A supplier of press-shop equipment needs a trackless battery transfer cart: a low, self-propelled platform that carries dies, coils and machines across level concrete between crane bays. Rails can't be laid there. The driver walks beside the cart and must be able to stop it from where he stands. It must hold itself when power fails, yet a dead cart must be towable.

The first carts go to toolrooms that can't wait for special spares, so wearing parts should come from stock. It is a mid-priced product, 60 a year. The maker is a steel fabricator with no money for press or die-casting tools, and with only one mill that takes welded parts over 1.5 m long.

The cart must suit what is on site: a 230 V, 16 A socket for overnight charging; 48 V leads with two-pole 350 A and 450 A connectors; a low pallet truck for changing the battery (forks 1,500 long, 540 across, 50 mm high when lowered); and a spreader with four upright slings on 4.75 t bow shackles (pin 22, jaw 31) for lifting it empty. The supplier's wheel emblem shows on both long sides.

| Need | Target |
|---|---|
| Payload, centred | 20 t |
| Load on one of four feet, 200 x 200, anywhere on the deck | 5 t |
| Speed, loaded | 20 m/min |
| Rated drive power | 9 kW at 48 V |
| Loaded driving per charge, level floor | 2.2 h |
| Turning circle, loaded | at most 5.5 m |
| Floor out of plane under the wheels | 10 mm, without losing drive |
| Emergency stop from full speed | within 0.3 m |
| Loading area | at least 2.1 x 2.0 m |
| Deck height | at most 800 mm |
| Overall length | at most 3.0 m |
| Overall width (lorry bed) | at most 2,550 mm |
| Ground clearance | at least 40 mm |
| Empty mass | at most 6 t |

The designer's answer:

I start with the weight on the floor. I estimate the empty cart at 4.7 t, so it rolls at 24.7 t, or 242 kN. A turning circle of 5.5 m for a platform this long means turning nearly on the spot. Steered axles would need linkages and room for wheels to swing at every corner. Two fixed, separately driven rear wheels do it by their difference in speed, with free casters in front. The pivot is then the middle of the rear axle, and the farthest corner lies 2,039 ahead of it and 1,159 aside. That sweeps a radius of 2.35 m.

**Three points on a floor that isn't flat**

A frame stiff enough for 20 t hardly twists. On four fixed points, a floor 10 mm out of plane could take most of the load off one drive wheel, and its grip too. Springs would cost height and let the deck sink under a die. A single front caster would bring 136 kN onto one fork. So I hang two casters on one cross beam that rocks on a middle pin. The frame then stands on three points, and the casters share their load.

The rocker has 10 mm of room under deck ribs that reach 800 from the middle. One caster may therefore stand 10 x 1,500 / 800 = 18.7 mm above the other, or 14.7 with both turned inward.

With the drive axle 830 behind the middle and trailing casters touching down 1,472 ahead of it, each caster carries 242 x 830 / 1,472 / 2 = 68 kN. The worst moment comes in a turn, with both casters swung about 60 degrees to one side. One then takes 0.59 of a front load of 129 kN, which is 76 kN. I size every wheel for 77.7.

The heights stack up at the front: a 400 wheel, 26 clear, fork plate 28 with a 3 mm boss, slewing ring 40, 26 of seat, rocker 150, gap 10, rib 25, deck 15. That makes 723, so I have no need of smaller wheels.

Each caster has two 120 mm wheels that turn independently, so they roll around the swivel where one wide wheel would scrub. The rocker is a 300 x 150 x 16 box. At its middle it sees 77.7 x 0.75 = 58 kN m, about 104 MPa beside the pin's bore. Trail shifts load towards one end of the pin, so I let either bronze bush carry all 155 kN: 155,000 / (70 x 80) = 28 MPa.

**Turning 25 tonnes on the spot**

Rolling is easy. At a loss of 0.03 the cart needs 7.3 kN, or 0.73 kN m at each drive wheel. A 4.5 kW motor through a 94 to 1 reducer gives 29 x 94 x 0.85 = 2.3 kN m, and 1,500 / 94 = 16 rpm on a 400 wheel is 20 m/min.

Turning from rest sets the size. I estimate 48 kN m about the axle, mostly from scrubbing casters. At the controllers' 275 A limit each wheel has 5.8 kN m, so the pair gives 5.8 / 0.2 x 1.89 = 55 kN m. With 53 kN on each drive wheel, 48 kN m takes a grip of 0.48. The reducer is rated at 6.0, but sees more if it loses under 12%, so its efficiency must set the current limit. These margins are thin, and the first cart must prove them.

The reducer's hollow shaft should carry no cart weight. The axle therefore runs in a spherical roller bearing on each side of the wheel, and a torque arm with a rubber bush holds the reducer's case: 5,800 / 0.313 = 18.5 kN at peak. The inner bearing locates and the outer one floats.

A 40 N m spring brake on each motor gives 3.76 kN m at the wheel. Together they brake with 37.6 kN. They have to stop the two 25 kg motor rotors as well, which at 1,500 rpm hold about 1.0 kJ beside the loaded cart's 1.4. That takes 2.4 / 37.6 = 64 mm, plus the distance run while the relays drop. A latching hand release frees a dead cart for towing, and its switch keeps the stop chain open meanwhile.

**Steel that the shop can cut and weld**

At sixty a year the frame is sawn sections and laser-cut plate, mostly in S355. Two 200 x 200 x 16 girders run lengthwise inside a border of 200 x 75 channel. If the whole payload stood at mid-span, each girder would see 196 x 1.63 / 4 / 2 = 40 kN m, about 63 MPa. The rear bearer, with all 155 kN at its middle, sees 155 x 1.5 / 4 = 58 kN m, or 93 MPa. The deck is 15 mm plate.

A foot puts 49 kN on it. On a rib over the rocker, rib and deck together are 40 thick: 49,000 x 445 / 4 over 26,700 mm³ is 204 MPa. Between the cross members the plate spans 290 alone. There a strip as wide as the foot, with its edges held, would see about 310 MPa if it were 12 mm thick, which leaves little below the steel's 355. That is too little under a die, so deck and hatch are 15 mm: 310 x (12 / 15)² is 198 MPa, for about 0.13 t and 3 mm of height, which the brief's limits allow. Those edges are held only once the deck is welded to the hatch beam and cross beam, which isn't in the model yet; loose, the strip would see 49,000 x 190 / 4 / 7,500 = 310 MPa. Four ribs stiffen the service hatch. One of them, with its strip of plate, would see 183 MPa if it carried a foot alone.

Only one mill takes long weldments, so the frame never visits it. Each wheel box is welded and machined on its own, then lined up on the frame with a mandrel. The rocker does need the long mill, where the pin's bore and both caster seats are finished after welding. Wheel cores and bearing housings are sand-cast steel, because patterns are affordable at these numbers. The treads are polyurethane, cured on the cores. Axles and pins are 42CrMo4, turned and ground. Skirts and the control box's shell are 3 mm sheet, with the wheel emblem cut through both side skirts.

The lifting lugs reach past the deck, with the eyes' centres 29 mm outside the channel's flange, so that shackle and sling hang clear. If two diagonal slings carried a 6 t cart with 1.25 for hoisting, a lug would take 37 kN, and the pin would bear at 37,000 / (22 x 20) = 84 MPa.

**A battery between the wheels**

Twenty-four 2 V cells of 400 Ah hold 19.2 kWh. They stand in a drawer 674 wide, which slides out forward between the casters' sweeps with 33 mm on each side. Two skids underneath rest on the pallet truck's forks. The hatch, the front skirt, two bolts and a plug come off first. With the drawer out, there is room to draw the gear motors off their axles.

Motors, reducers, brakes, bearings, cells and controls are bought, as are the two 48 V connectors behind the front skirt's windows and the mains inlet at the rear. The battery leads run in ducts on the cell clamps and the motor leads in conduits under the frame. They enter a control box at the rear through glands, and only the door's leads and the pendant's cable flex. Every stop button acts through a two-channel safety relay, which stays open until someone presses reset. The driver steers by pendant or radio.

Assembly starts with the frame, upside down, then paint. Wheel sets and housings follow, then gear motors, rocker and casters, battery, box and harness. Skirts and hatch go on after the brake test.

**Against the brief**

Payload is met in frame and rocker by calculation; the treads are to be tested under it. The foot load is met by calculation once those deck welds are added, at 204 MPa at most against the steel's 355; it is to be tested too, where the plate spans 290 alone. Speed is met at 20 m/min and drive power at 2 x 4.5 kW on 48 V. A loaded cart on a level floor draws about 3.4 kW, so 2.2 h takes 7.5 of the 19.2 kWh: met, to be timed. At the motors' full rating, 220 A, the charge would last 1.8 h at best. At 50 A the bulk of a charge takes 8 h, which fits a night.

The turning circle is 4.7 m by geometry, but turning under full load isn't shown until grip and torque are measured. Floor warp has 14.7 mm at the worst caster position, but I estimate that about 11 are left once rocker, bearers and ribs bend under full load. That is too close to 10 to call met: the bending must be worked out, the rocker's gap widened if need be, and the result tested. The stop is about 0.13 m with 0.2 s for the relays, to be tested. The driver stops it by pendant or radio, and the spring brakes hold it without power. Towing isn't met: front and rear beams need towing eyes, which aren't in the model yet. The deck plate measures 2,376 x 2,276 and lies at 723; both are met. Overall length is 2,699 and width 2,438 over the lugs, both met. Clearance is met at 50, under the reducers. Mass is 4.7 t by estimate, to be weighed. Cost is not worked out.

Some weak spots stay open. Once the casters drag by roughly 12 kN under full load, or far less when empty, the rocker pin lifts out of its leading saddle and hangs on its retainer, whose bolts must be worked out for that. I estimate that a 30 mm step at full speed brings the slewing rings to their static rating, so drivers must keep off such steps. If the buyer, who is still to be asked, has any, the rings must grow. There is no bumper, and the ultrasonic sensors are an aid, not a guard. Pendant and radio therefore drive the cart only while a travel button is held. When it springs back, the PLC takes both controllers down to nought in half a second, then lets the brakes close. Where a load hides the far side from the driver, a second person must keep watch there. Pressure-sensitive edges at both ends, wired into the stop chain, must be added before release. Without encoders the driver corrects the line himself. New caster bearings need a spacer ground to match their hub. The treads are cured on our own cores, so they miss the wish for wearing parts from stock. From the first delivery on we keep treaded wheels of both kinds on the shelf, the driven ones pressed on their axles, those for the casters with bearings and ground spacer fitted, which ties up money. Whether that will do is for the buyer to say, and he hasn't yet.

design.py (build123d, millimetres) builds the pieces and their assembly, and ends with product, the parts list, where each made piece names the folder of its shop programs. Its other words: bodies: what moves as one, the first standing still; joins: how the copies of a body hold; joints: a tree, each at 0 in the pose drawn; stops: copies that meet at the end of a range; couples: gears, screws, belts and cables; rolls: how it runs on the floor; cables: drawn only; order: each copy with the way it comes from, and how far; show: about six seconds of the product at work; along: threaded on before the wire is fixed; carries: the load of its use; yearly: how many are made in a year; spec: the ratings, loads, sizes and flows of such a product; drives: what moves each axis; tools: tool points with their payload; unit: two parts of one bought reducer or screw. Part 1 of 4:

FILE: design.py
"""Trackless battery transfer cart, 20 t: two driven rear wheels steer it, two front casters follow. +x is forward."""
import math

from build123d import *


SIDES = (-1, 1)  # right and left, or rear and front
PITCH = {3: 0.5, 4: 0.7, 5: 0.8, 6: 1, 8: 1.25, 10: 1.5, 12: 1.75, 16: 2, 20: 2.5, 24: 3}  # ISO coarse threads
CLEAR = {3: 3.2, 4: 4.5, 5: 5.5, 6: 6.6, 8: 9, 10: 11, 12: 13.5, 16: 17.5, 20: 22}  # their clearance holes
COUNTERSINK = 2.24  # ISO 10642 head, in screw diameters
RUN_OUT = 3  # pitches of drilled hole under a blind thread
LEAD_IN = 1

# Frame
LENGTH, WIDTH, DECK_Z = 2400, 2300, 723
DECK_T, DECK_INSET = 15, 12
STITCH_L, STITCH_PITCH, STITCH_LEG, STITCHES = 135, 270, 6, 9
CHANNEL_H, CHANNEL_TOE, CHANNEL_T = 200, 75, 9  # the channel's roots and toes are square
BEAM_TOP = DECK_Z - DECK_T
BEAM_Z, BEAM_FOOT = BEAM_TOP - CHANNEL_H / 2, BEAM_TOP - CHANNEL_H
INNER_X, INNER_Y = LENGTH / 2 - CHANNEL_TOE, WIDTH / 2 - CHANNEL_TOE  # the channels' backs
TUBE, TUBE_T, TUBE_R, VENT = 200, 16, 24, 6  # hot-finished square box sections, EN 10210
GIRDER_Y, CROSS_PITCH, HATCH_BEAM_X = 750, 490, -500
CROSS_X = [HATCH_BEAM_X + k * CROSS_PITCH for k in range(3)]  # hatch beam, cross beam and rear bearer
OUTRIGGER_X = [HATCH_BEAM_X - CROSS_PITCH, *CROSS_X[:2]]
GIRDER_L, NARROW_TUBE = INNER_X + CROSS_X[2] - TUBE / 2, 100  # front bearer and side girders are 200 x 100
PIT_REAR, PIT_FRONT = CROSS_X[2] + TUBE / 2, INNER_X - NARROW_TUBE  # the rocker lies between the two bearers
PIT_L, PIT_X = PIT_FRONT - PIT_REAR, (PIT_FRONT + PIT_REAR) / 2
DECK_RIB, DECK_RIB_Y = (PIT_L, 100, 25), [k * GIRDER_Y / 2 for k in range(-2, 3)]  # they carry the deck over the rocker, and the outer two are its stops
CROSS_L, OUTRIGGER_L, TIE_L = 2 * GIRDER_Y - TUBE, INNER_Y - GIRDER_Y - TUBE / 2, CROSS_PITCH - TUBE
HATCH_X, HATCH_L, HATCH_W, HATCH_GAP, HATCH_EYE = -843, 644, 920, 2, 12
HATCH_SCREWS = [(i * 304, j * 430) for i in SIDES for j in SIDES]
BAY_L = HATCH_BEAM_X - TUBE / 2 + INNER_X  # the open bay under the hatch
BAY_X = BAY_L / 2 - INNER_X
HATCH_RIB, HATCH_RIB_Y = (BAY_L - 20, 80, 15), (-270, -90, 90, 270)  # the hatch bears a quarter of the load on one foot
LEDGE_W, LEDGE_H, LEDGE_T, LEDGE_R = 80, 120, 10, 15  # box section under each side seam, where that foot gives 65 MPa
AIRWAY_D, AIRWAY_UP = 50, 48  # charging gas passes through the cross beams just under the deck, and leaves by the rear beam
AIRWAYS, OUTLETS = [[(i * y, AIRWAY_UP) for i in SIDES for y in row] for row in ((140, 220, 300, 380), (370, 540, 610))]
LUG_X, LUG_T, LUG_SNIPE = (-845, 730), 20, 6  # for upright slings from a spreader; each is welded all round, eye uppermost
LUG_REACH, LUG_EYE_AT = 135, (95, 25)  # off the web, and above its middle: nose and eye are set outward, so that shackle and sling stand clear of flange and deck
LUG_EYE = 26
HOOD_Z, HOOD_T, HOOD_REACH, HOOD_W = 685, 6, 290, 660
GUSSET_Y, GUSSET_T, GUSSET_SETBACK, GUSSET_NOSE = 320, 8, 12, 55
HOOD_L = HOOD_REACH + CHANNEL_TOE - CHANNEL_T

# Skirts
SKIRT_T, SKIRT_FOOT, SKIRT_TOP = 3, 120, BEAM_FOOT + CHANNEL_T
SKIRT_H, SKIRT_Z = SKIRT_TOP - SKIRT_FOOT, (SKIRT_TOP + SKIRT_FOOT) / 2
ANGLE, ANGLE_T = 50, 8  # posts and rails
POST_L, POST_Z = BEAM_FOOT - SKIRT_FOOT, (BEAM_FOOT + SKIRT_FOOT) / 2
CORNER_INSET, CORNER_SPREAD, POST_AT, POST_SPREAD = 32, 176, 410, 162  # the skirts' screws
EMBLEM_X, EMBLEM_Z, EMBLEM_EYE = (-830, 770), 342, 74
EMBLEM_TOP, EMBLEM_WINDOW = 112, (96, 43)
EMBLEM_SHOULDER = [(57, 112), (190, 112), (190, 60), (163, 43), (159, 51), (181, 65), (181, 103), (57, 103)]
EMBLEM_ARCS = [(155, 164, -43, 12), (155, 164, -88, -47), (92, 121, -87, 5)]  # radii and angles on the right half
WINDOWS, WINDOW_R = [(86, 74, 358), (110, 96, 222)], 12  # width, height and sill of the front windows

# Wheels
WHEEL_R, WHEEL_W, TREAD_EDGE = 200, 240, 8
HUB_W, CORE_R, LIP_R = 140, 175, 160
CROWN = [(CORE_R, 0), (CORE_R - 2, 98, 5), (LIP_R + 0.5, 100, 4), (LIP_R, WHEEL_W / 2)]  # the tread wraps its shoulders
DISH = [(136, WHEEL_W / 2), (132, 62, 10), (100, 62, 4), (97, HUB_W / 2)]
WEB_PCD, WEB_HOLES, FIXTURE_HOLE = 232, 6, 10  # holes by which large pieces are screwed to the mill's table
AXLE_X, TRACK = -830, 1890
CHEEK_L, CHEEK_T, CHEEK_FOOT, CHEEK_GAP, CHEEK_SLOT = 640, 25, 80, 264, 130
SPOT_FACE_D, SPOT_FACE = 302, 2  # the housings' seats are faced in the welded wheel box
CHEEK_FACE = CHEEK_GAP / 2 + CHEEK_T - SPOT_FACE  # from the wheel's middle to those seats
STAY_T, STAY_AT = 20, 285  # plates that close the wheel box

# Axle bearings, measured along the axle from the wheel's middle
BEARING_D, BEARING_OD, BEARING_W = 90, 160, 40  # 22218
SEAL_D, SEAL_OD, SEAL_W = 110, 130, 12  # the lips beside the wheel face it, so that they keep dirt out and let spent grease pass
SPIGOT_D, SPIGOT_L, FLANGE_T, FLANGE_R, EAR_R = 190, 40, 25, 105, 21
HOUSING_BOLTS = [(i * 115, j * 55) for i in SIDES for j in SIDES]
SHOULDER, FLOAT = 133, 2  # the inner bearing lies on its shoulder; the outer one floats
COVER_FACE = CHEEK_FACE + FLANGE_T
COVER_D, COVER_T, COVER_PCD, COVER_SCREWS, COVER_ROOM, COVER_SKIN, NIPPLE_AT = 204, 13, 182, 6, 148, 6, 70
COVER_LIP = COVER_FACE - SHOULDER - BEARING_W
SLEEVE_L = SHOULDER + FLOAT - HUB_W / 2
WHEEL_SEAT, OUTPUT_D, OUTPUT_L, OUTPUT_OD = 100, 80, 340, 110
OUTPUT_FACE = SHOULDER + BEARING_W + SLEEVE_L
AXLE_OUT, AXLE_IN = SHOULDER + FLOAT + BEARING_W - 2, OUTPUT_FACE + OUTPUT_L - 112  # it ends short, so that the end plates draw the stack tight
CAP_D, CAP_T, CAP_SCREWS, CAP_THREAD = 104, 10, [(0, -20), (0, 20)], 24
PRESS, SLIP, PILOT = 0.04, 0.04, 0.1  # interference and clearances, on the diameter
WHEEL_KEY, OUTPUT_KEY = (28, 16, 125, 10, 6.4), (22, 14, 220, 9, 5.4)  # DIN 6885: width, height, length, depth in shaft and hub
INPUT_KEY, BRAKE_KEY = (10, 8, 70, 5, 3.3), (8, 7, 25, 4, 3.3)

# Reducer, motor and brake, about the reducer's output
RATIO, MOTOR_TORQUE, MOTOR_RPM, EFFICIENCY = 94, 29, 1500, 0.85
REDUCER_Y = TRACK / 2 - OUTPUT_FACE - OUTPUT_L / 2
CASE_W, CASE_R, CASE_TOP, CASE_NOSE, GEAR_R, GEAR_W = 310, 150, 175, 290, 130, 140
MOTOR_X, MOTOR_Z, MOTOR_D, MOTOR_L = 345, 60, 220, 400
MOTOR_FLANGE, MOTOR_FLANGE_T, MOTOR_SPIGOT, MOTOR_PCD, MOTOR_SHAFT, MOTOR_SHAFT_L = 260, 16, 230, 265, 38, 80  # IEC 60072 FF265
TERMINAL_BOX, TERMINAL_BOX_AT, MOTOR_POLES = (110, 120, 70), 290, 22
BRAKE_OD, BRAKE_L, BRAKE_PCD, BRAKE_BORE, BRAKE_HUB, BRAKE_HUB_L, BRAKE_DISC, BRAKE_GAP = 165, 77, 145, 30, 48, 30, 11, 0.4
RELEASE_L, RELEASE_AT, RELEASE_TURN = 230, 38, 120  # the hand release points at the side skirt
RELEASE_SWITCH, RELEASE_SWITCH_AT = (26, 32, 24), 60  # it opens the stop chain as soon as the lever leaves its rest
ARM_T, ARM_R, ARM_BORE, ARM_PCD, ARM_EYE, ARM_EYE_R = 20, 115, 130, 180, (215, 228), 68
ARM_BOLT_COUNT, ARM_THREAD, DOWEL_D, DOWEL_L = 8, 28, 16, 40  # at the peak a bolt passes 10.4 kN and grips 16; two dowels clock the arm
DOWEL_SLOT = (DOWEL_D + 2, DOWEL_D + PILOT)  # length and width; it takes the rear dowel and points at the front one, so any arm fits any case
BUSH_D, BUSH_L, BUSH_CORE, BUSH_BOLT = 100, 110, 60, 24  # it takes 7.3 kN at rated torque, and 18.5 at the peak
BUSH_Y, BUSH_SEAT = REDUCER_Y + CASE_W / 2 + ARM_T / 2, BUSH_D - 0.08
BOSS_D, BOSS_L = 70, (TRACK - CHEEK_GAP) / 2 - CHEEK_T - BUSH_Y - BUSH_L / 2

# Rocker: one beam carries both casters on a middle pin, so that the frame stands on three points and no drive wheel is unloaded by an uneven floor
ROCKER_L, ROCKER_W, ROCKER_H, ROCKER_GAP = 1880, 300, 150, 10
ROCKER_END_T, ROCKER_END_INSET, ROCKER_VENT = 8, 8, 10  # the end plates keep the box square under the casters' twist
PIVOT_Z = BEAM_TOP - DECK_RIB[2] - ROCKER_GAP - ROCKER_H / 2
ROCKER_FOOT, ROCK = PIVOT_Z - ROCKER_H / 2, math.degrees(math.atan2(ROCKER_GAP, DECK_RIB_Y[-1] + DECK_RIB[1] / 2))  # one caster may stand 18 higher than the other
PIVOT_D, PIVOT_L, PIVOT_FLAT, PIVOT_FLOAT = 70, PIT_L - 4, 28, 1
PIVOT_SEAT, PIVOT_SLOT = PIVOT_D - 0.1, PIVOT_D + 0.2  # the two saddles are welded on a mandrel
SADDLE_W, SADDLE_T, SADDLE_TOP, SADDLE_THREAD, SADDLE_FIXTURE = 200, 40, ROCKER_H / 2 + ROCKER_GAP, 24, [(i * 70, 50) for i in SIDES]
SADDLE_FOOT, SADDLE_FACE = PIVOT_FLAT + 0.2, PIT_L / 2 - SADDLE_T
RETAINER, RETAINER_HOLES = (160, 30, 40), [(i * 60, 0) for i in SIDES]  # it lies under the pin's flat, and holds the rocker when the casters meet a step or the cart is lifted
PIVOT_SHOULDER = SADDLE_FACE + (SADDLE_T - RETAINER[1]) / 2 - 0.2  # the flats end at the retainers, which so hold the pin endwise
PIVOT_BUSH_OD, PIVOT_BUSH_L, PIVOT_FLANGE, PIVOT_FLANGE_T = 85, 80, 105, 7.5  # either bush may take the casters' whole 155 kN, at 28 MPa
ROCKER_HOLE, ROCKER_SEAT = 110, PIVOT_BUSH_OD - PRESS  # one bore through the boss seats both bushes in line
ROCKER_BOSS_D, ROCKER_BOSS_L = ROCKER_HOLE - 0.2, 2 * (SADDLE_FACE - PIVOT_FLOAT - PIVOT_FLANGE_T)

# Casters: twin wheels that turn on their own, so that they roll round the swivel
CASTER_X, CASTER_Y, TRAIL = PIT_X, 750, 160  # they sweep a radius of 380
CASTER_W, TWIN = 120, 65  # a wheel's width, and how far its middle lies from the fork's
CASTER_CROWN = [(CORE_R, 0), (CORE_R - 2, CASTER_W / 2)]
CASTER_DISH = [(150, CASTER_W / 2), (148, 25, 10), (100, 25, 6), (97, CASTER_W / 2)]
RING_D, RING_OD, RING_W, RING_PITCH, RING_ROLLER = 210, 380, 40, 297, 16  # bolted crossed roller bearing
RING_PCI, RING_PCO, RING_BOLTS, SINK_D, SINK = 240, 350, 16, 20, 13
SEAT_W, SEAT_T, SEAT_BORE, SEAT_RELIEF, RECESS = 420, 30, 80, 316, 4
RING_TOP = ROCKER_FOOT - SEAT_T + RECESS
FORK_L, FORK_W, FORK_T, FORK_BOSS, FORK_BOSS_H, FORK_CORNER = 340, 360, 28, 276, 3, 12
FORK_Z = RING_TOP - RING_W - FORK_BOSS_H - FORK_T
LEG_T, LEG_GAP, LEG_R, LEG_L, RIB_T, RIB_H, RIB_X = 25, 280, 90, 320, 15, 90, 138
LEG_FACE = LEG_GAP / 2 + LEG_T
TAPER_D, TAPER_OD, TAPER_T, TAPER_B, TAPER_CW = 80, 140, 28.25, 26, 22  # 30216
TAPER_ROLLERS, TAPER_ANGLE, TAPER_LEAN, TAPER_APEX, TAPER_REACH = 21, 16, 14.2, -203, 224.3
HUB_SHOULDER, HUB_BORE, HUB_SEAL_W, CUP_SEAT = 16, 126, 13, TAPER_OD - 0.06
CONE_SPACER_D, COLLAR_D, COLLAR_W = 90, HUB_BORE - 2, 16  # the collar keeps the loose spacer within 1 of the axis until the pin is in
CONE_SET = 0.2  # the cones of a hub stand so much further apart, for the pressed cups and the end float
CONE_BACK = HUB_SHOULDER + TAPER_T + CONE_SET / 2
STACK = TWIN + CONE_BACK  # from the fork's middle to the back of the outer cones
PIN_HEAD, PIN_END, PIN_THREAD, PIN_PITCH, NUT_AT, NUT_D, NUT_W = 100, 190, 75, 2, 170, 98, 16
RELIEF_D, RELIEF_W = 71.6, 5
KEEPER_L, KEEPER_W, KEEPER_T, KEEPER_FLAT, KEEPER_SCREWS = 130, 50, 15, 38, [(-42, 66), (42, 66)]
KEEPER_SLOT = KEEPER_T + 0.5

# Battery: a drawer that comes out forward between the casters, on a low pallet truck with forks of 1500, once the front skirt, two bolts and its plug are off
CELL_L, CELL_W, CELL_H, POLE_AT, POLE_H, ROWS, COLUMNS = 175, 210, 330, 50, 20, 8, 3
BATTERY_X, TRAY_FOOT, TRAY_T, TRAY_R, TRAY_H, TRAY_LIP, DRAIN = 135, 80, 6, 8, 416, 55, 12
LINER_T, LINER_H, LINER_UP = 8, 140, 10  # foam strips, one layer across the other, keep the cells apart and take up their tolerance
ROW_PITCH, COLUMN_PITCH = CELL_L + LINER_T, CELL_W + LINER_T
WELL_L, WELL_W = ROWS * ROW_PITCH + LINER_T, COLUMNS * COLUMN_PITCH + LINER_T
TRAY_REAR, TRAY_FRONT, TRAY_W = BATTERY_X - WELL_L / 2 - TRAY_T - 8, 1109, WELL_W + 2 * TRAY_T
TRAY_L, TRAY_X = TRAY_FRONT - TRAY_REAR, (TRAY_FRONT + TRAY_REAR) / 2
TRAY_SKID, SKID_Y = (TRAY_L - 40, 60, 20), 190  # each skid lies along a fork of the truck, which is 540 across
TRAY_RIB, TRAY_RIB_AT = (2 * SKID_Y - TRAY_SKID[1], *TRAY_SKID[1:]), 250
TRAY_POST, TRAY_POST_SPREAD = (380, 30, 12), 160
CELL_Z = TRAY_FOOT + TRAY_T
POLE_Z = CELL_Z + CELL_H + POLE_H
CLAMP_W, CLAMP_T, CLAMP_BOLT, CLAMP_PAD_T, CLAMP_GAP = 40, 8, WELL_L / 2 + 38, 10, 7  # the pad is squeezed into the gap
LIP_H = CELL_H + CLAMP_GAP
RAIL_X, RAIL_L, RAIL_PLAY = 275, 1650, 5  # the tray's pads lie on angles that hang under the cross beams
HANGER_REAR, HANGER_FRONT, BRACKET_X, BRACKET_L = RAIL_X - RAIL_L / 2, PIT_REAR - 10, PIT_FRONT + NARROW_TUBE / 2, 80  # the angles are parted under the rocker, so that it can be let down
RAIL_Y, RAIL_Z, TRAY_PAD = TRAY_W / 2 + RAIL_PLAY + ANGLE, BEAM_FOOT - ANGLE, (RAIL_L, 40, 20)
PAD_Y = (TRAY_W + TRAY_PAD[1]) / 2
SPRING_WASHER = (14.8, 2)  # DIN 127 B, M8
LINK_T, LINK_D, LINK_HEAD, LINK_WELL, LUG_TAIL = 3, 16, (32, 20), 24, 44  # insulated connectors: copper eye, cable, head and its well for the bolt
EARTH_LUG, EARTH_WASHER = (11, 0.8, 5, 18, 6), (11, 0.7)  # lug: palm, its thickness, barrel, reach and screw
DUCT_W, DUCT_H, DUCT_T, DUCT_L, CONDUIT_X, CONDUIT_L, GROMMET_T, GROMMET_L = 80, 40, 3, 1200, -470, 140, 1.5, 10
DUCT_Z, CONDUIT_Z = CELL_Z + LIP_H + CLAMP_T + DUCT_H / 2, BEAM_FOOT - DUCT_H / 2
PLUG_BRACKET, PLUG_AT = (170, 80, 8), (-750, -190)  # the battery's plug lies under the hatch

# Connectors, isolator and fuses on the drawer's front, and the charger
SWITCH_PLATE, SWITCH_Z = (TRAY_W, TRAY_H, 6), TRAY_FOOT + TRAY_H / 2
STRAP_W, STRAP_T, STRAP_L, STRAP_GAP, STRAP_Z = 80, 8, 240, 140, 320
STRAP_X = TRAY_FRONT + SWITCH_PLATE[2] + STRAP_W / 2
SOCKET_W, SOCKET_L, SOCKET_H, SOCKET_SCREWS = (70, 88), 108, 33, [(0, -14), (0, 14)]
PILOT_D, PILOT_UP = 5, 7  # pilot contacts between the poles: a plug bridges them
SOCKET_Z, SOCKET_NOSE = [sill + 2 for _, _, sill in WINDOWS], LENGTH / 2 - STRAP_X  # the noses stay behind the skirt
SENSOR_PLATE, SENSOR_AT, SENSOR_UP = (STRAP_GAP, 46, 6), (1184, 0, 416), 1  # the front sensor looks out over the upper socket
KNOB_D, KNOB_T, KNOB_REACH, KNOB_TRAVEL = 50, 22, 85, 12  # a push on it cuts all power
FUSE_AT, BRANCH_AT, NEGATIVE_AT = [(-190, 16), (-190, -48)], (-130, 88), (190, 16)  # to either side of the knob, and above it
SWITCH_SCREWS, FUSE_SCREWS, BRANCH_SCREWS = [[(i * x, 0) for i in SIDES] for x in (55, 62, 35)]
SHELF_X, SHELF_L, SHELF_W, SHELF_T, CHARGER, EARTH_AT, CLIP_AT = -850, 600, 280, 6, (300, 190, 110), (-222, 40), (-188, 115)
CHARGER_SCREWS = [(i * 120, j * 108) for i in SIDES for j in SIDES]
CLIP_H, CLIP_WAYS = 16, {"mains": (-22, 9), "earth": (-34, 4)}  # each lead's distance from the clip's screw, and its diameter
INLET_AT, INLET_PLATE, INLET_PLATE_T, INLET_WINDOW = (560, 400), (220, 160), 6, (200, 140)  # mains inlet and breaker stand side by side on one plate
INLET_X, INLET_D, INLET_TAIL, INLET_FLANGE, INLET_SCREWS = -40, 50, 40, 70, [(i * 26, j * 26) for i in SIDES for j in SIDES]
INLET_BOX, INLET_WALL, INLET_BOX_SCREWS = (190, 130, 75), 3, [(i * 86, j * 56) for i in SIDES for j in SIDES]
INLET_GLAND, INLET_GLANDS = 16, {"mains": (-10, 50), "earth": (INLET_X, 0)}
BREAKER_X, BREAKER, BREAKER_NOSE, DIN_RAIL, RAIL_GROOVE = 45, (36, 85, 49), (45, 75), (60, 35, 10), 5  # two modules of DIN 43880 on a rail of EN 60715
BREAKER_BACK = INLET_BOX[2] - INLET_WALL - DIN_RAIL[2] + RAIL_GROOVE  # behind the plate
BEZEL, BEZEL_COLLAR, BEZEL_SCREWS = (64, 112, 4), (50, 64, 14), [(i * 26, j * 50) for i in SIDES for j in SIDES]
FLAP_T, FLAP_HINGE, FLAP_KNUCKLE = 3, (0, 37, 15.5), (3, 40)  # its knuckle's radius and length

# Control box: x to the right as seen from behind, y up, z rearward
BOX_W, BOX_H, BOX_D, BOX_T, BOX_R, BOX_Z = 600, 430, 218, 3, 4, 462
BOX_BOLTS = [(i * 250, y) for i in SIDES for y in (-170, 20)]
BOX_POST_W, BOX_POST_T, BOX_POST_L = 50, 12, 245
GLAND_D, GLAND_Y, GLAND_X = 25, -168, [2 * MOTOR_POLES * (k - 4.5) for k in range(10)]
SMALL_GLAND_D, SMALL_GLAND_Y = 16, -197  # a second row, between those of the first: every lead has a gland of its own
SMALL_GLANDS = {name: 2 * MOTOR_POLES * k for name, k in {"left release": -4, "charger minus": -2, "interlock": -1, "right release": 4}.items()}
GLAND_SIZES = {GLAND_D: (30, 30, 17), SMALL_GLAND_D: (20, 22, 10)}  # across flats, length and largest cable
GLAND_HOLE, PENDANT_GLAND = GLAND_D + 0.4, (GLAND_Y, 60)  # height and depth in the left wall
NOTCH_W, NOTCH_R = 740, 60  # the rear skirt comes off over the box, its gland and its holster
OPENING, DOOR, DOOR_T, FRAME_T, DOOR_Y, GASKET_W, GASKET_T, GASKET_WALL = (540, 366), (564, 394), 6, 6, -7, 8, 4.6, 1  # the gasket as squeezed; it stands 6 high when free
LATCH_D, LATCH_FLAT, LATCH_L, LATCH_CAM, LATCH_GRIP, STRIKE = 19, 16, 16, 35, 16.2, (8, 24)  # the lock squeezes the hollow gasket by 30 %, with about 110 N
DOOR_FACE = BOX_D + LATCH_GRIP
DOOR_BACK = DOOR_FACE - DOOR_T
HINGE_D, HINGE_L, HINGE_PIN, HINGE_LIFT, HINGE_Y = 12, 60, 7, 20, (-130, 116)
HINGE_X, HINGE_Z = -(DOOR[0] + HINGE_D) / 2, BOX_D + FRAME_T + HINGE_D / 2
FITTINGS = {"Warning lamp": (-190, 0, 30), "Stop button": (-120, 138, 22), "Reset button": (-70, 0, 22), "Charge meter": (50, 0, 52), "Key switch": (160, 0, 22),
            "Obstacle sensor": (0, -120, 30), "Antenna": (120, -120, 16), "Latch": (OPENING[0] / 2 - LATCH_CAM - 1, DOOR_Y, LATCH_D)}  # place on the door, and thread
KEYED, KEY_NOTCH = ("Stop button", "Reset button", "Key switch"), (3.2, 13)  # IEC 60947 holes: width and reach of the notch that stops them turning
GRILLE, GRILLE_T, GRILLE_HOLE, FAN_DEPTH, FILTER_DEPTH = 150, 8, 125, 46, 20
FAN_AT, FILTER_AT, GRILLE_SCREWS = (-70, 120), (40, 108), [(i * 69, j * 55) for i in SIDES for j in SIDES]  # height and depth in the right wall; place on the door
PANEL, PANEL_T, PANEL_Y, PANEL_SPACER = (520, 310), 8, 15, 15  # aluminium: it spreads the controllers' heat into the fan's air
PANEL_SCREWS = [(-45, -125), (45, -125), (-247, 158), (247, 158)]
PANEL_FACE = BOX_T + PANEL_SPACER + PANEL_T
POWER_Z, STUD_R, PANEL_FUSE_AT = 82, 6, (-80, -85)  # the power terminals' height over the panel, and radius; the charger's fuse
UNITS = {"Motor controller": ([(-176, -42), (176, -42)], (146, 174, 66), 6), "Contactor": ([(22, -25)], (56, 150, 62), 5),
         "Negative post": ([(-30, -20)], (40, 80, 40), 5), "Converter": ([(-160, 104)], (150, 92, 38), 4), "Safety relay": ([(78, -86)], (44, 104, 62), 4),
         "PLC": ([(110, 106)], (90, 96, 58), 4), "Receiver": ([(198, 104)], (66, 92, 42), 4), "Control fuse": ([(80, 0)], (24, 64, 30), 4),
         "Key fuse": ([(-78, 0)], (24, 64, 30), 4)}  # places, size and screw
UNIT_PLUG = (12, 10, 8)
SAFETY_PLUGS = ("left release", "pendant", "right release", "left", "reset", "right", "48 V", "door", "receiver", "mirror", "coil", "PLC", "supply", "board")
UNIT_PLUGS = {"Motor controller": {"PLC": (45, 50), "key": (-45, 40)}, "Contactor": {"coil": (-18, 54), "mirror": (18, 54)},
              "Receiver": {"PLC": (0, -12), "chain": (18, -25), "key": (18, 25), "antenna": (0, 10)},
              "Converter": {"plus": (60, -22), "minus": (45, -22), "safety": (60, 22), "PLC": (45, 5), "meter": (20, 22)},
              **{fuse: {"in": (0, -9), "out": (0, 9)} for fuse in ("Control fuse", "Key fuse")},
              "Safety relay": {name: (14 * (k % 3 - 1), 16 * (k // 3 - 2)) for k, name in enumerate(SAFETY_PLUGS)},
              "PLC": {"supply": (-32, 0), "board": (-32, 25), "left": (-20, -25), "charger": (0, -25), "right": (20, -25), "pendant": (35, -25), "receiver": (35, 0),
                      "lamp": (16, 0), "sensor": (0, 12), "front": (-16, 0), "safety": (-35, -25), "fan": (35, 25)}}
BOARD, BOARD_T, BOARD_AT, BOARD_SPACER = (130, 90), 2, (-10, 108), 10
BOARD_SCREWS = [(i * 60, j * 40) for i in SIDES for j in SIDES]
PLUG_H, BOARD_PLUGS = 12, {"supply": (-40, 36), "chain": (-3, 36), "control": (32, 36), "left brake": (-36, -36), "contactor": (0, -36), "right brake": (36, -36)}
PENDANT, PENDANT_HEAD, PENDANT_NOSE = (64, 50, 200), (84, 40), (30, 12)  # its tapered nose finds the holster
HOLSTER_H, HOLSTER_WING, HOLSTER_PLAY, HOLSTER_AT = 30, 25, 3, (-150, 145)
COIL_PITCH, COIL_TURNS, COIL_OUT = 12, 11.5, 120  # 3 m of spiral cable lets the driver walk beside the cart

UP, DOWN = (Align.CENTER, Align.CENTER, Align.MIN), (Align.CENTER, Align.CENTER, Align.MAX)


def broken(points):
    """A turned outline (radius, z); a third number chamfers that corner."""
    out = []
    for before, (r, z, *size), after in zip(points[-1:] + points, points, points[1:] + points):
        ways = [(Vector(*p[:2]) - Vector(r, z)).normalized() * size[0] for p in (before, after)] if size else [Vector()]
        out += [(r + way.X, z + way.Y) for way in ways]
    return out


OUTPUT_SEAT, JOURNAL, HUB_SEAT = OUTPUT_D - SLIP, BEARING_D + PRESS / 2, WHEEL_SEAT + 2 * PRESS
PIN_SEAT, CONE_SEAT = PIN_HEAD - 0.2, TAPER_D - SLIP / 2  # the pin has the play that two legs need which are welded on a mandrel
AXLE = broken([(0, -AXLE_IN), (OUTPUT_SEAT / 2, -AXLE_IN, 2), (OUTPUT_SEAT / 2, 2 - OUTPUT_FACE), (JOURNAL / 2, 2 - OUTPUT_FACE, 2), (JOURNAL / 2, -SHOULDER),
               (SEAL_D / 2, -SHOULDER, 2), (SEAL_D / 2, -HUB_W / 2, 1), (HUB_SEAT / 2, -HUB_W / 2), (HUB_SEAT / 2, HUB_W / 2 - 1, 2), (JOURNAL / 2, HUB_W / 2 - 1),
               (JOURNAL / 2, AXLE_OUT, 2), (0, AXLE_OUT)])
HOUSING = broken([(SEAL_OD / 2, -SPIGOT_L, 1), ((SPIGOT_D - PILOT) / 2, -SPIGOT_L, 2), ((SPIGOT_D - PILOT) / 2, 0), (FLANGE_R, 0), (FLANGE_R, FLANGE_T),
                  (BEARING_OD / 2, FLANGE_T, 1), (BEARING_OD / 2, SHOULDER - CHEEK_FACE), (SEAL_OD / 2, SHOULDER - CHEEK_FACE, 1)])
SEAL_COVER = broken([(COVER_ROOM / 2, -COVER_LIP), ((BEARING_OD - PILOT) / 2, -COVER_LIP, 1), ((BEARING_OD - PILOT) / 2, 0), (COVER_D / 2, 0), (COVER_D / 2, COVER_T, 1),
                     (SEAL_OD / 2, COVER_T, 1), (SEAL_OD / 2, 0), (COVER_ROOM / 2, 0)])
BLIND_COVER = broken([(COVER_ROOM / 2, 2 * FLOAT - COVER_LIP), ((BEARING_OD - PILOT) / 2, 2 * FLOAT - COVER_LIP, 1), ((BEARING_OD - PILOT) / 2, 0), (COVER_D / 2, 0),
                      (COVER_D / 2, COVER_T, 1), (0, COVER_T), (0, COVER_T - COVER_SKIN), (COVER_ROOM / 2, COVER_T - COVER_SKIN)])
AXLE_SLEEVE = broken([((BEARING_D + PILOT) / 2, 0, 0.5), (SEAL_D / 2, 0, 1.5), (SEAL_D / 2, SLEEVE_L, 1.5), ((BEARING_D + PILOT) / 2, SLEEVE_L, 0.5)])
END_PLATE = broken([(0, 0), (CAP_D / 2, 0, 0.5), (CAP_D / 2, CAP_T, 1), (0, CAP_T)])
BOSS = broken([(BUSH_BOLT / 2, 0), (BOSS_D / 2, 0, 1), (BOSS_D / 2, BOSS_L, 1), (BUSH_BOLT / 2, BOSS_L)])  # M24
PIN = broken([(0, -PIN_END), (PIN_SEAT / 2, -PIN_END, 2), (PIN_SEAT / 2, -STACK, 2), (CONE_SEAT / 2, -STACK),
              (CONE_SEAT / 2, NUT_AT - RELIEF_W - 1, 1), (PIN_THREAD / 2, NUT_AT - RELIEF_W - 1), (PIN_THREAD / 2, PIN_END, 1.5), (0, PIN_END)])
CONE_GAP = 2 * (CONE_BACK - TAPER_B)  # the spacer's length on nominal bearings; each is ground to suit its hub, for 0.02 to 0.05 of end float
CONE_SPACER = broken([((TAPER_D + PILOT) / 2, 0, 1), (CONE_SPACER_D / 2, 0, 0.5), (CONE_SPACER_D / 2, (CONE_GAP - COLLAR_W) / 2), (COLLAR_D / 2, (CONE_GAP - COLLAR_W) / 2, 1),
                      (COLLAR_D / 2, (CONE_GAP + COLLAR_W) / 2, 1), (CONE_SPACER_D / 2, (CONE_GAP + COLLAR_W) / 2), (CONE_SPACER_D / 2, CONE_GAP, 0.5), ((TAPER_D + PILOT) / 2, CONE_GAP, 1)])
PIVOT = broken([(0, -PIVOT_L / 2), (PIVOT_SEAT / 2, -PIVOT_L / 2, 2), (PIVOT_SEAT / 2, PIVOT_L / 2, 2), (0, PIVOT_L / 2)])
BOSS_END = [(ROCKER_BOSS_D / 2, ROCKER_BOSS_L / 2, 1), (ROCKER_SEAT / 2, ROCKER_BOSS_L / 2, 1)]
PIN_SLEEVE, WHEEL_SPACER = [broken([((TAPER_D + SLIP) / 2, 0, 1), (PIN_SEAT / 2, 0, 2), (PIN_SEAT / 2, length, 2), ((TAPER_D + SLIP) / 2, length, 1)])
                            for length in (NUT_AT - STACK, 2 * (TWIN - CONE_BACK))]


def outline(points, plane=Plane.XY):
    """A closed sketch through the points; a third number rounds that corner."""
    with BuildSketch(plane) as sketch:
        Polygon(*[p[:2] for p in points], align=None)
        for x, y, radius in [p for p in points if len(p) > 2]:
            fillet(sketch.vertices().sort_by_distance((x, y, 0))[0], radius)
    return sketch.sketch


def half_section(points):
    return outline(points, Plane.XZ)


def both_halves(points):
    """The upper half of a wheel's section, followed by its mirror image."""
    return points + [(r, -z, *radius) for r, z, *radius in points[::-1] if z]


def circle_of(diameter, count, start=0):
    return [(diameter / 2 * math.cos(a), diameter / 2 * math.sin(a)) for a in (math.radians(start + 360 * k / count) for k in range(count))]


def holes(d, spots, plane=Plane.XY, depth=None):
    """Holes in the piece that is being built: right through, or blind from the plane downward."""
    with Locations(*[plane.location * Pos(*spot) for spot in spots]):
        Cylinder(d / 2, depth or 2 * TUBE, align=DOWN if depth else Align.CENTER, mode=Mode.SUBTRACT)


def tapped(d, spots, plane, depth):
    """Blind threads, with the drilled hole that runs on under them."""
    holes(d, spots, plane, depth)
    holes(d - PITCH[d], spots, plane, depth + RUN_OUT * PITCH[d])


def countersunk(d, spots, top):
    with Locations(*[(x, y, top) for x, y in spots]):
        CounterSinkHole(CLEAR[d] / 2, COUNTERSINK * d / 2, counter_sink_angle=90)


def lead_in(d, z, spot=(0, 0)):
    """The chamfer at the mouth of a bore."""
    with Locations((*spot, z)):
        Cone(d / 2, d / 2 + LEAD_IN, LEAD_IN, align=DOWN, mode=Mode.SUBTRACT)


def keyseat(key, shaft, z):
    """A closed keyway in the +x side of a shaft along z."""
    with BuildSketch(Plane.YZ.offset(shaft / 2 - key[3])) as slot:
        with Locations((0, z)):
            SlotOverall(key[2], key[0], rotation=90)
    extrude(slot.sketch, amount=key[1], mode=Mode.SUBTRACT)


def keyway(key, bore, length):
    """An open keyway in the +x side of a bore along z."""
    Box(bore / 2 + key[4], key[0], length, align=(Align.MIN, Align.CENTER, Align.CENTER), mode=Mode.SUBTRACT)


def folded(points, t, r, plane=Plane.XZ):
    """The section of a bent strip whose middle line runs through the points."""
    with BuildLine() as middle:
        FilletPolyline(*points, radius=r + t / 2)
    with BuildSketch(plane) as section:
        trace(middle.line, line_width=t)
    return section.sketch


def sector(inner, outer, start, end):
    with BuildSketch() as ring:
        with BuildLine():
            a, b = CenterArc((0, 0), inner, start, end - start), CenterArc((0, 0), outer, start, end - start)
            Line(a @ 0, b @ 0)
            Line(a @ 1, b @ 1)
        make_face()
    return ring.sketch


# Frame: one weldment of channels, box sections and plate

def channel(length):
    with BuildPart() as beam:
        with BuildSketch(Plane.YZ):
            Rectangle(CHANNEL_H, CHANNEL_TOE, align=(Align.CENTER, Align.MIN))
            with Locations((0, CHANNEL_T)):
                Rectangle(CHANNEL_H - 2 * CHANNEL_T, CHANNEL_TOE, align=(Align.CENTER, Align.MIN), mode=Mode.SUBTRACT)
        extrude(amount=length / 2, both=True)
    return beam.part


def box_section(length, wall=TUBE_T, width=TUBE, height=TUBE, radius=TUBE_R, vented=True):
    with BuildPart() as tube:
        with BuildSketch(Plane.YZ):
            RectangleRounded(width, height, radius)
            RectangleRounded(width - 2 * wall, height - 2 * wall, radius - wall, mode=Mode.SUBTRACT)
        extrude(amount=length / 2, both=True)
        if vented:  # lets the air out while the ends are welded shut
            holes(VENT, [(0, 0)], Plane.XY, height / 2)
    return tube.part


def angle(length):
    with BuildPart() as bar:
        extrude(outline([(0, 0), (ANGLE, 0), (ANGLE, ANGLE_T), (ANGLE_T, ANGLE_T), (ANGLE_T, ANGLE), (0, ANGLE)], Plane.YZ), amount=length / 2, both=True)
    return bar.part


def flat(length, width, t, d=0, spots=()):
    """A plate or flat bar about its middle, with holes of one size."""
    with BuildPart() as plate:
        with BuildSketch():
            Rectangle(length, width)
        extrude(amount=t)
        if spots:
            holes(d, spots)
    return plate.part


def make_side_beam():
    return channel(LENGTH)


def make_front_beam():
    return channel(2 * INNER_Y)


TOP_FLANGE = Plane((0, CHANNEL_H / 2, 0), (1, 0, 0), (0, 1, 0))
REAR_BEAM_TAPS = [(y, INNER_X + HATCH_X + x) for x, y in HATCH_SCREWS if x < 0]
HATCH_BEAM_TAPS = [(y, HATCH_BEAM_X - HATCH_X - x) for x, y in HATCH_SCREWS if x > 0]


def make_rear_beam():
    with BuildPart() as beam:
        add(channel(2 * INNER_Y))
        holes(8, REAR_BEAM_TAPS, TOP_FLANGE, CHANNEL_T)  # M8, for the hatch
        holes(AIRWAY_D, OUTLETS)
    return beam.part


def make_girder():
    return box_section(GIRDER_L)


def aired_beam(length):
    with BuildPart() as beam:
        add(box_section(length))
        holes(AIRWAY_D, AIRWAYS, Plane.XZ)
    return beam.part


def make_cross_beam():
    return aired_beam(CROSS_L)


def make_rear_bearer():
    return aired_beam(2 * INNER_Y)


def make_front_bearer():
    return box_section(2 * INNER_Y, width=NARROW_TUBE)


def make_side_girder():
    return box_section(PIT_L, width=NARROW_TUBE)


def make_deck_rib():
    return flat(*DECK_RIB)


def make_hatch_beam():
    with BuildPart() as beam:
        add(make_cross_beam())
        holes(8, HATCH_BEAM_TAPS, Plane.XY.offset(TUBE / 2), TUBE_T)  # M8, for the hatch
    return beam.part


def make_outrigger():
    return box_section(OUTRIGGER_L)


def make_centre_tie():
    return box_section(TIE_L)


def make_hatch_ledge():
    return box_section(BAY_L, LEDGE_T, LEDGE_W, LEDGE_H, LEDGE_R)


def make_deck():
    length, width = LENGTH - 2 * DECK_INSET, WIDTH - 2 * DECK_INSET
    with BuildPart() as deck:
        with BuildSketch():
            Rectangle(length, width)
            with GridLocations(STITCH_PITCH, 0, STITCHES, 1):  # the stitch welds along the edge are drawn as lands of the plate
                Rectangle(STITCH_L, width + 2 * STITCH_LEG)
            with GridLocations(0, STITCH_PITCH * WIDTH / LENGTH, 1, STITCHES):
                Rectangle(length + 2 * STITCH_LEG, STITCH_L)
            with Locations((HATCH_X, 0)):
                RectangleRounded(HATCH_L + 2 * HATCH_GAP, HATCH_W + 2 * HATCH_GAP, 6 + HATCH_GAP, mode=Mode.SUBTRACT)
        extrude(amount=DECK_T)
    return deck.part


def make_hatch():
    with BuildPart() as hatch:
        with BuildSketch():
            RectangleRounded(HATCH_L, HATCH_W, 6)
        extrude(amount=DECK_T)
        countersunk(8, HATCH_SCREWS, DECK_T)
        holes(HATCH_EYE, [(0, 0)])  # M12: a plug closes it, and an eye bolt lifts the hatch
    return hatch.part


def make_hatch_rib():
    return flat(*HATCH_RIB)


def make_lifting_lug():
    half, toe = CHANNEL_H / 2 - CHANNEL_T, CHANNEL_TOE - CHANNEL_T
    with BuildPart() as lug:
        with BuildSketch():
            with BuildLine():
                Polyline((toe, half), (LUG_SNIPE, half), (0, half - LUG_SNIPE), (0, LUG_SNIPE - half), (LUG_SNIPE, -half), (toe, -half))
                ThreePointArc((toe, -half), (LUG_REACH, 0), (toe, half))
            make_face()
        extrude(amount=LUG_T)
        holes(LUG_EYE, [LUG_EYE_AT])
    return lug.part


def make_hood():
    return flat(HOOD_L, HOOD_W, HOOD_T)

def make_hood_gusset():
    reach, depth = HOOD_L - GUSSET_SETBACK, HOOD_Z - HOOD_T - SKIRT_TOP
    with BuildPart() as gusset:
        extrude(outline([(0, 0), (-reach, 0), (-reach, -GUSSET_NOSE), (CHANNEL_T - CHANNEL_TOE, -depth), (0, -depth)]), amount=GUSSET_T)
    return gusset.part


def cheek_outline(bore=SPIGOT_D):
    """The axle comes up through the slot, and the housing's spigot fills the bore."""
    with BuildSketch() as cheek:
        with Locations((0, CHEEK_FOOT - WHEEL_R)):
            Rectangle(CHEEK_L, BEAM_FOOT - CHEEK_FOOT, align=(Align.CENTER, Align.MIN))
        Circle(bore / 2, mode=Mode.SUBTRACT)
        Rectangle(CHEEK_SLOT, WHEEL_R, align=(Align.CENTER, Align.MAX), mode=Mode.SUBTRACT)
    return cheek.sketch


CHEEK_FIXTURE = [(i * x, y) for i in SIDES for x, y in ((220, 0), (130, 200))]


def make_wheel_cheek():
    with BuildPart() as cheek:
        extrude(cheek_outline(), amount=CHEEK_T)
        holes(SPOT_FACE_D, [(0, 0)], Plane.XY.offset(CHEEK_T), SPOT_FACE)
        lead_in(SPIGOT_D, CHEEK_T - SPOT_FACE)
        holes(20, HOUSING_BOLTS)  # M20
        holes(FIXTURE_HOLE, CHEEK_FIXTURE)
    return cheek.part


def make_wheel_stay():
    return flat(CHEEK_GAP, POST_L, STAY_T)


def make_torque_boss():
    return turned(BOSS)


SEAT_FIXTURE = [(i * (SEAT_W / 2 - 30), j * (SEAT_W / 2 - 30)) for i in SIDES for j in SIDES]


def make_caster_seat():
    with BuildPart() as seat:
        with BuildSketch():
            RectangleRounded(SEAT_W, SEAT_W, 20)
            Circle(SEAT_BORE / 2, mode=Mode.SUBTRACT)
        extrude(amount=SEAT_T)
        holes(RING_OD + PILOT, [(0, 0)], Plane.XY.offset(SEAT_T), RECESS)  # centres the slewing ring
        lead_in(RING_OD + PILOT, SEAT_T)
        holes(SEAT_RELIEF, [(0, 0)], Plane.XY.offset(SEAT_T), RECESS + 2)  # clears its inner ring
        holes(12, circle_of(RING_PCO, RING_BOLTS))  # M12
        holes(FIXTURE_HOLE, SEAT_FIXTURE)
    return seat.part


def unit_screws(name):
    """Two screws, or four on a large unit, through the ears at its ends."""
    _, (width, height, _), d = UNITS[name]
    return [(x, j * (height / 2 - 1.5 * d)) for x in ([i * (width / 2 - 2 * d) for i in SIDES] if width > 100 else [0]) for j in SIDES]


CORNER_TAPS = [(i * CORNER_SPREAD, CORNER_INSET) for i in SIDES]
POST_TAPS = [(i * POST_SPREAD, ANGLE / 2) for i in SIDES]
BOX_POST_TAPS = [(BOX_Z + y - BEAM_FOOT + BOX_POST_L / 2, 0) for x, y in BOX_BOLTS if x > 0]
BRACKET_HOLES = [(0, RAIL_Y - PAD_Y)]
SWITCH_TAPS = SWITCH_SCREWS + [(u + x, v + y) for u, v in FUSE_AT for x, y in FUSE_SCREWS]
POST_SCREWS = [(NEGATIVE_AT[0] + y, NEGATIVE_AT[1] + x) for x, y in unit_screws("Negative post")] + [(BRANCH_AT[0] + x, BRANCH_AT[1] + y) for x, y in BRANCH_SCREWS]
PLATE_BOLTS = [(i * (WELL_W - TRAY_POST[1]) / 2, j * TRAY_POST_SPREAD) for i in SIDES for j in SIDES]


def make_corner_post():
    with BuildPart() as post:
        add(angle(POST_L))
        holes(8, CORNER_TAPS)  # M8 in both legs
        holes(8, CORNER_TAPS, Plane.XZ)
    return post.part


def make_skirt_post():
    with BuildPart() as post:
        add(angle(POST_L))
        holes(8, POST_TAPS)  # M8
    return post.part


def make_box_post():
    return flat(BOX_POST_L, BOX_POST_W, BOX_POST_T, 8, BOX_POST_TAPS)


def make_tray_hanger():
    return angle(HANGER_FRONT - HANGER_REAR)


def make_tray_bracket():
    with BuildPart() as bracket:
        add(angle(BRACKET_L))
        holes(CLEAR[12], BRACKET_HOLES)
    return bracket.part


def make_cable_duct():
    return box_section(DUCT_L, DUCT_T, DUCT_W, DUCT_H, 2 * DUCT_T, vented=False)


def make_motor_conduit():
    return box_section(CONDUIT_L, DUCT_T, DUCT_W, DUCT_H, 2 * DUCT_T, vented=False)


def make_socket_strap():
    return flat(STRAP_L, STRAP_W, STRAP_T)


def make_socket_shelf():
    return flat(STRAP_GAP, STRAP_W, STRAP_T, 6, [(y, x) for x, y in SOCKET_SCREWS])


def make_sensor_plate():
    return flat(*SENSOR_PLATE, FITTINGS["Obstacle sensor"][2] + 0.3, [(0, -SENSOR_UP)])


def make_switch_plate():
    with BuildPart() as plate:
        add(flat(*SWITCH_PLATE, KNOB_D + 2, [(0, 0)]))
        with BuildSketch():
            for width, z, height in zip(SOCKET_W, SOCKET_Z, (2 * SOCKET_H, SOCKET_H + 2)):  # the sensor's lead passes over the upper socket
                with Locations((0, z - SWITCH_Z - 1)):
                    RectangleRounded(width + 2, height, 4, align=(Align.CENTER, Align.MIN))
        extrude(amount=SWITCH_PLATE[2], mode=Mode.SUBTRACT)
        holes(CLEAR[8], PLATE_BOLTS)
        holes(6, SWITCH_TAPS)  # M6
        holes(5, POST_SCREWS)  # M5
    return plate.part


INLET_TAPS, BEZEL_TAPS = [[(middle + x, y) for x, y in screws] for middle, screws in ((INLET_X, INLET_SCREWS), (BREAKER_X, BEZEL_SCREWS))]


def make_inlet_plate():
    with BuildPart() as plate:
        with BuildSketch():
            with Locations((0, -INLET_PLATE[1] / 2)):
                Rectangle(INLET_PLATE[0], INLET_PLATE[1] / 2 + BEAM_FOOT - INLET_AT[1], align=(Align.CENTER, Align.MIN))
            with Locations((INLET_X, 0)):
                Circle((INLET_D + 1) / 2, mode=Mode.SUBTRACT)
            with Locations((BREAKER_X, 0)):
                RectangleRounded(BREAKER[0] + 3, BREAKER_NOSE[0] + 3, 3, mode=Mode.SUBTRACT)
        extrude(amount=INLET_PLATE_T)
        holes(5, INLET_TAPS)  # M5
        holes(4, BEZEL_TAPS)  # M4
        holes(CLEAR[5], INLET_BOX_SCREWS)
    return plate.part


SHELF_TAPS = [*CHARGER_SCREWS, EARTH_AT, CLIP_AT]


def make_charger_shelf():
    return flat(SHELF_L, SHELF_W, SHELF_T, 6, SHELF_TAPS)


# Skirts: x along the sheet, y up from its middle

def skirt_screws(span):
    """Along the skirt and above the floor."""
    return [(i * along, POST_Z + j * spread) for along, spread in ((span / 2 - CORNER_INSET, CORNER_SPREAD), (POST_AT, POST_SPREAD)) for i in SIDES for j in SIDES]


def skirt(length, span):
    return flat(length, SKIRT_H, SKIRT_T, CLEAR[8], [(x, z - SKIRT_Z) for x, z in skirt_screws(span)])


def emblem():
    """A wheel under its bracket, cut right through the sheet; it also airs the underside."""
    with BuildSketch() as slots:
        add([outline(EMBLEM_SHOULDER), *[sector(*arc) for arc in EMBLEM_ARCS]])
        mirror(about=Plane.YZ)
        Circle(EMBLEM_EYE / 2)
        with Locations((0, EMBLEM_TOP)):
            Rectangle(*EMBLEM_WINDOW, align=(Align.CENTER, Align.MAX))
    return slots.sketch


def make_side_skirt():
    with BuildPart() as sheet:
        add(skirt(LENGTH, LENGTH))
        with BuildSketch():
            with Locations(*[(x, EMBLEM_Z - SKIRT_Z) for x in EMBLEM_X]):
                add(emblem())
        extrude(amount=SKIRT_T, mode=Mode.SUBTRACT)
    return sheet.part


def make_front_skirt():
    with BuildPart() as sheet:
        add(skirt(WIDTH + 2 * SKIRT_T, WIDTH))
        for width, height, sill in WINDOWS:
            low, high = sill - SKIRT_Z, sill + height - SKIRT_Z
            extrude(outline([(-width / 2, low, 3), (width / 2, low, 3), (width / 2, high, WINDOW_R), (-width / 2, high, WINDOW_R)]), amount=SKIRT_T, mode=Mode.SUBTRACT)
    return sheet.part


INLET_HOLE = (-INLET_AT[0], INLET_AT[1] - SKIRT_Z)


def make_rear_skirt():
    with BuildPart() as sheet:
        add(skirt(WIDTH + 2 * SKIRT_T, WIDTH))
        with BuildSketch():  # notch for the control box and window for the mains inlet and its breaker
            with Locations((0, BOX_Z - SKIRT_Z)):
                RectangleRounded(NOTCH_W, BOX_H + 4, NOTCH_R)
            with Locations(INLET_HOLE):
                RectangleRounded(*INLET_WINDOW, 8)
        extrude(amount=SKIRT_T, mode=Mode.SUBTRACT)
    return sheet.part


# Wheels and axles, about z

WEB_FIXTURE = circle_of(WEB_PCD, WEB_HOLES, 30)
DRIVE_BORE = [(WHEEL_SEAT / 2 + 1, HUB_W / 2), (WHEEL_SEAT / 2, HUB_W / 2 - 1)]
CASTER_BORE = [(CUP_SEAT / 2 + 1, CASTER_W / 2), (CUP_SEAT / 2, CASTER_W / 2 - 1), (CUP_SEAT / 2, HUB_SHOULDER), (HUB_BORE / 2, HUB_SHOULDER)]


def wheel_core(section):
    with BuildPart() as core:
        revolve(half_section(both_halves(section)), axis=Axis.Z)
        holes(FIXTURE_HOLE, WEB_FIXTURE)
    return core.part


def make_drive_core():
    with BuildPart() as core:
        add(wheel_core(CROWN + DISH + DRIVE_BORE))
        keyway(WHEEL_KEY, WHEEL_SEAT, HUB_W)
    return core.part


def make_caster_core():
    return wheel_core(CASTER_CROWN + CASTER_DISH + CASTER_BORE)


def tread(crown):
    with BuildPart() as tyre:
        revolve(half_section(both_halves([*crown, (WHEEL_R, crown[-1][1], TREAD_EDGE)])), axis=Axis.Z)
    return tyre.part


def make_tread():
    return tread(CROWN)


def make_caster_tread():
    return tread(CASTER_CROWN)


OUTPUT_KEY_Z = -OUTPUT_FACE - 3 - OUTPUT_KEY[2] / 2
AXLE_ENDS = [Plane.XY.offset(AXLE_OUT), Plane((0, 0, -AXLE_IN), (1, 0, 0), (0, 0, -1))]


def make_axle():
    with BuildPart() as axle:
        revolve(half_section(AXLE), axis=Axis.Z)
        keyseat(WHEEL_KEY, WHEEL_SEAT, 0)
        keyseat(OUTPUT_KEY, OUTPUT_D, OUTPUT_KEY_Z)
        for end in AXLE_ENDS:
            tapped(10, CAP_SCREWS, end, CAP_THREAD)
    return axle.part


def housing_outline():
    with BuildSketch() as flange:
        Circle(FLANGE_R)
        RectangleRounded(2 * (HOUSING_BOLTS[-1][0] + EAR_R), 2 * (HOUSING_BOLTS[-1][1] + EAR_R), EAR_R)
    return flange.sketch


COVER_HOLES = circle_of(COVER_PCD, COVER_SCREWS)
COVER_THREAD = 15


def make_bearing_housing():
    with BuildPart() as housing:
        extrude(housing_outline(), amount=FLANGE_T)
        holes(SPIGOT_D, [(0, 0)])
        revolve(half_section(HOUSING), axis=Axis.Z)  # seat for a 22218 and its seal
        holes(CLEAR[20], HOUSING_BOLTS)
        tapped(8, COVER_HOLES, Plane.XY.offset(FLANGE_T), COVER_THREAD)
    return housing.part


def cover(section, nipple):
    with BuildPart() as lid:
        revolve(half_section(section), axis=Axis.Z)
        holes(CLEAR[8], COVER_HOLES)
        holes(6, [nipple], Plane.XY.offset(COVER_T), COVER_T)  # M6 grease nipple
    return lid.part


def make_seal_cover():
    return cover(SEAL_COVER, (0, NIPPLE_AT))


def make_blind_cover():
    return cover(BLIND_COVER, (0, 0))


def turned(section):
    with BuildPart() as piece:
        revolve(half_section(section), axis=Axis.Z)
    return piece.part


def make_axle_sleeve():
    return turned(AXLE_SLEEVE)


def make_end_plate():
    with BuildPart() as plate:
        revolve(half_section(END_PLATE), axis=Axis.Z)
        countersunk(10, CAP_SCREWS, CAP_T)
    return plate.part


ARM_BOLTS, ARM_DOWELS = circle_of(ARM_PCD, ARM_BOLT_COUNT, 180 / ARM_BOLT_COUNT), circle_of(ARM_PCD, 2)
FRONT_DOWEL, REAR_DOWEL = ARM_DOWELS


def tangent_hull(small, large, centre):
    """The four points where two straight edges touch a large circle at the origin and a small one at centre."""
    way, spread = math.atan2(centre[1], centre[0]), math.acos((large - small) / math.hypot(*centre))
    (a, b), (c, d) = [(math.cos(way + s * spread), math.sin(way + s * spread)) for s in SIDES]
    return [(large * a, large * b), (centre[0] + small * a, centre[1] + small * b), (centre[0] + small * c, centre[1] + small * d), (large * c, large * d)]


def make_torque_arm():
    with BuildPart() as arm:
        with BuildSketch():
            Circle(ARM_R)
            with Locations(ARM_EYE):
                Circle(ARM_EYE_R)
            Polygon(*tangent_hull(ARM_EYE_R, ARM_R, ARM_EYE), align=None)
        extrude(amount=ARM_T)
        holes(ARM_BORE, [(0, 0)])
        holes(BUSH_SEAT, [ARM_EYE])
        lead_in(BUSH_SEAT, ARM_T, ARM_EYE)
        holes(CLEAR[16], ARM_BOLTS)
        holes(DOWEL_D, [FRONT_DOWEL])
        with BuildSketch():
            with Locations(REAR_DOWEL):
                SlotOverall(*DOWEL_SLOT)
        extrude(amount=ARM_T, mode=Mode.SUBTRACT)
    return arm.part


# Rocker

def make_rocker():
    with BuildPart() as beam:
        add(box_section(ROCKER_L, width=ROCKER_W, height=ROCKER_H, vented=False))
        holes(ROCKER_HOLE, [(0, 0)], Plane.XZ)
    return beam.part


def make_rocker_end():
    with BuildPart() as plate:
        with BuildSketch():
            RectangleRounded(ROCKER_W - 2 * ROCKER_END_INSET, ROCKER_H - 2 * ROCKER_END_INSET, TUBE_R - ROCKER_END_INSET)
        extrude(amount=ROCKER_END_T)
        holes(ROCKER_VENT, [(0, 0)])
    return plate.part


def make_rocker_boss():
    return turned(broken(both_halves(BOSS_END)))


def make_rocker_pin():
    with BuildPart() as pin:
        revolve(half_section(PIVOT), axis=Axis.Z)
        with Locations(*[(PIVOT_FLAT, 0, e * PIVOT_L / 2) for e in SIDES]):  # flats for the retainers
            Box(PIVOT_D, PIVOT_D, PIVOT_L - 2 * PIVOT_SHOULDER, align=(Align.MIN, Align.CENTER, Align.CENTER), mode=Mode.SUBTRACT)
    return pin.part


def saddle_outline(slot=PIVOT_SLOT):
    """The pin comes up through the slot, and bears on its round end."""
    with BuildSketch() as saddle:
        with Locations((0, -SADDLE_FOOT)):
            Rectangle(SADDLE_W, SADDLE_FOOT + SADDLE_TOP, align=(Align.CENTER, Align.MIN))
        Circle(slot / 2, mode=Mode.SUBTRACT)
        Rectangle(slot, PIVOT_D, align=(Align.CENTER, Align.MAX), mode=Mode.SUBTRACT)
    return saddle.sketch


SADDLE_SOLE = Plane((0, -SADDLE_FOOT, SADDLE_T / 2), (1, 0, 0), (0, -1, 0))


def make_saddle():
    with BuildPart() as saddle:
        extrude(saddle_outline(), amount=SADDLE_T)
        tapped(12, RETAINER_HOLES, SADDLE_SOLE, SADDLE_THREAD)
        holes(FIXTURE_HOLE, SADDLE_FIXTURE)
    return saddle.part


def make_retainer():
    return flat(*RETAINER, CLEAR[12], RETAINER_HOLES)


# Casters

FORK_FIXTURE = circle_of(RING_D - 60, 4, 45)


def make_fork_plate():
    with BuildPart() as plate:
        with BuildSketch():
            RectangleRounded(FORK_L, FORK_W, FORK_CORNER)
        extrude(amount=FORK_T)
        Cylinder(FORK_BOSS / 2, FORK_T + FORK_BOSS_H, align=UP)  # bears on the inner ring alone
        Cylinder((RING_D - PILOT) / 2, FORK_T + FORK_BOSS_H + RECESS, align=UP)
        chamfer(plate.edges().group_by(Axis.Z)[-1], LEAD_IN)
        holes(CLEAR[12], circle_of(RING_PCI, RING_BOLTS))
        holes(SINK_D, circle_of(RING_PCI, RING_BOLTS), Plane.XY.offset(SINK), SINK)
        holes(FIXTURE_HOLE, FORK_FIXTURE)
    return plate.part


def make_fork_leg():
    top, front, rear = FORK_Z - WHEEL_R, TRAIL + LEG_L / 2, TRAIL - LEG_L / 2
    knee = top - RIB_H - 10
    with BuildPart() as leg:
        with BuildSketch():
            Circle(LEG_R)
            Polygon((-LEG_R, 0), tangent_hull(0, LEG_R, (front, knee))[0], (front, knee), (front, top), (rear, top), (-LEG_R, knee), align=None)
        extrude(amount=LEG_T)
        holes(PIN_HEAD, [(0, 0)])
        lead_in(PIN_HEAD, LEG_T)
        holes(12, KEEPER_SCREWS)  # M12
    return leg.part


def make_fork_rib():
    return flat(LEG_GAP, RIB_H, RIB_T)
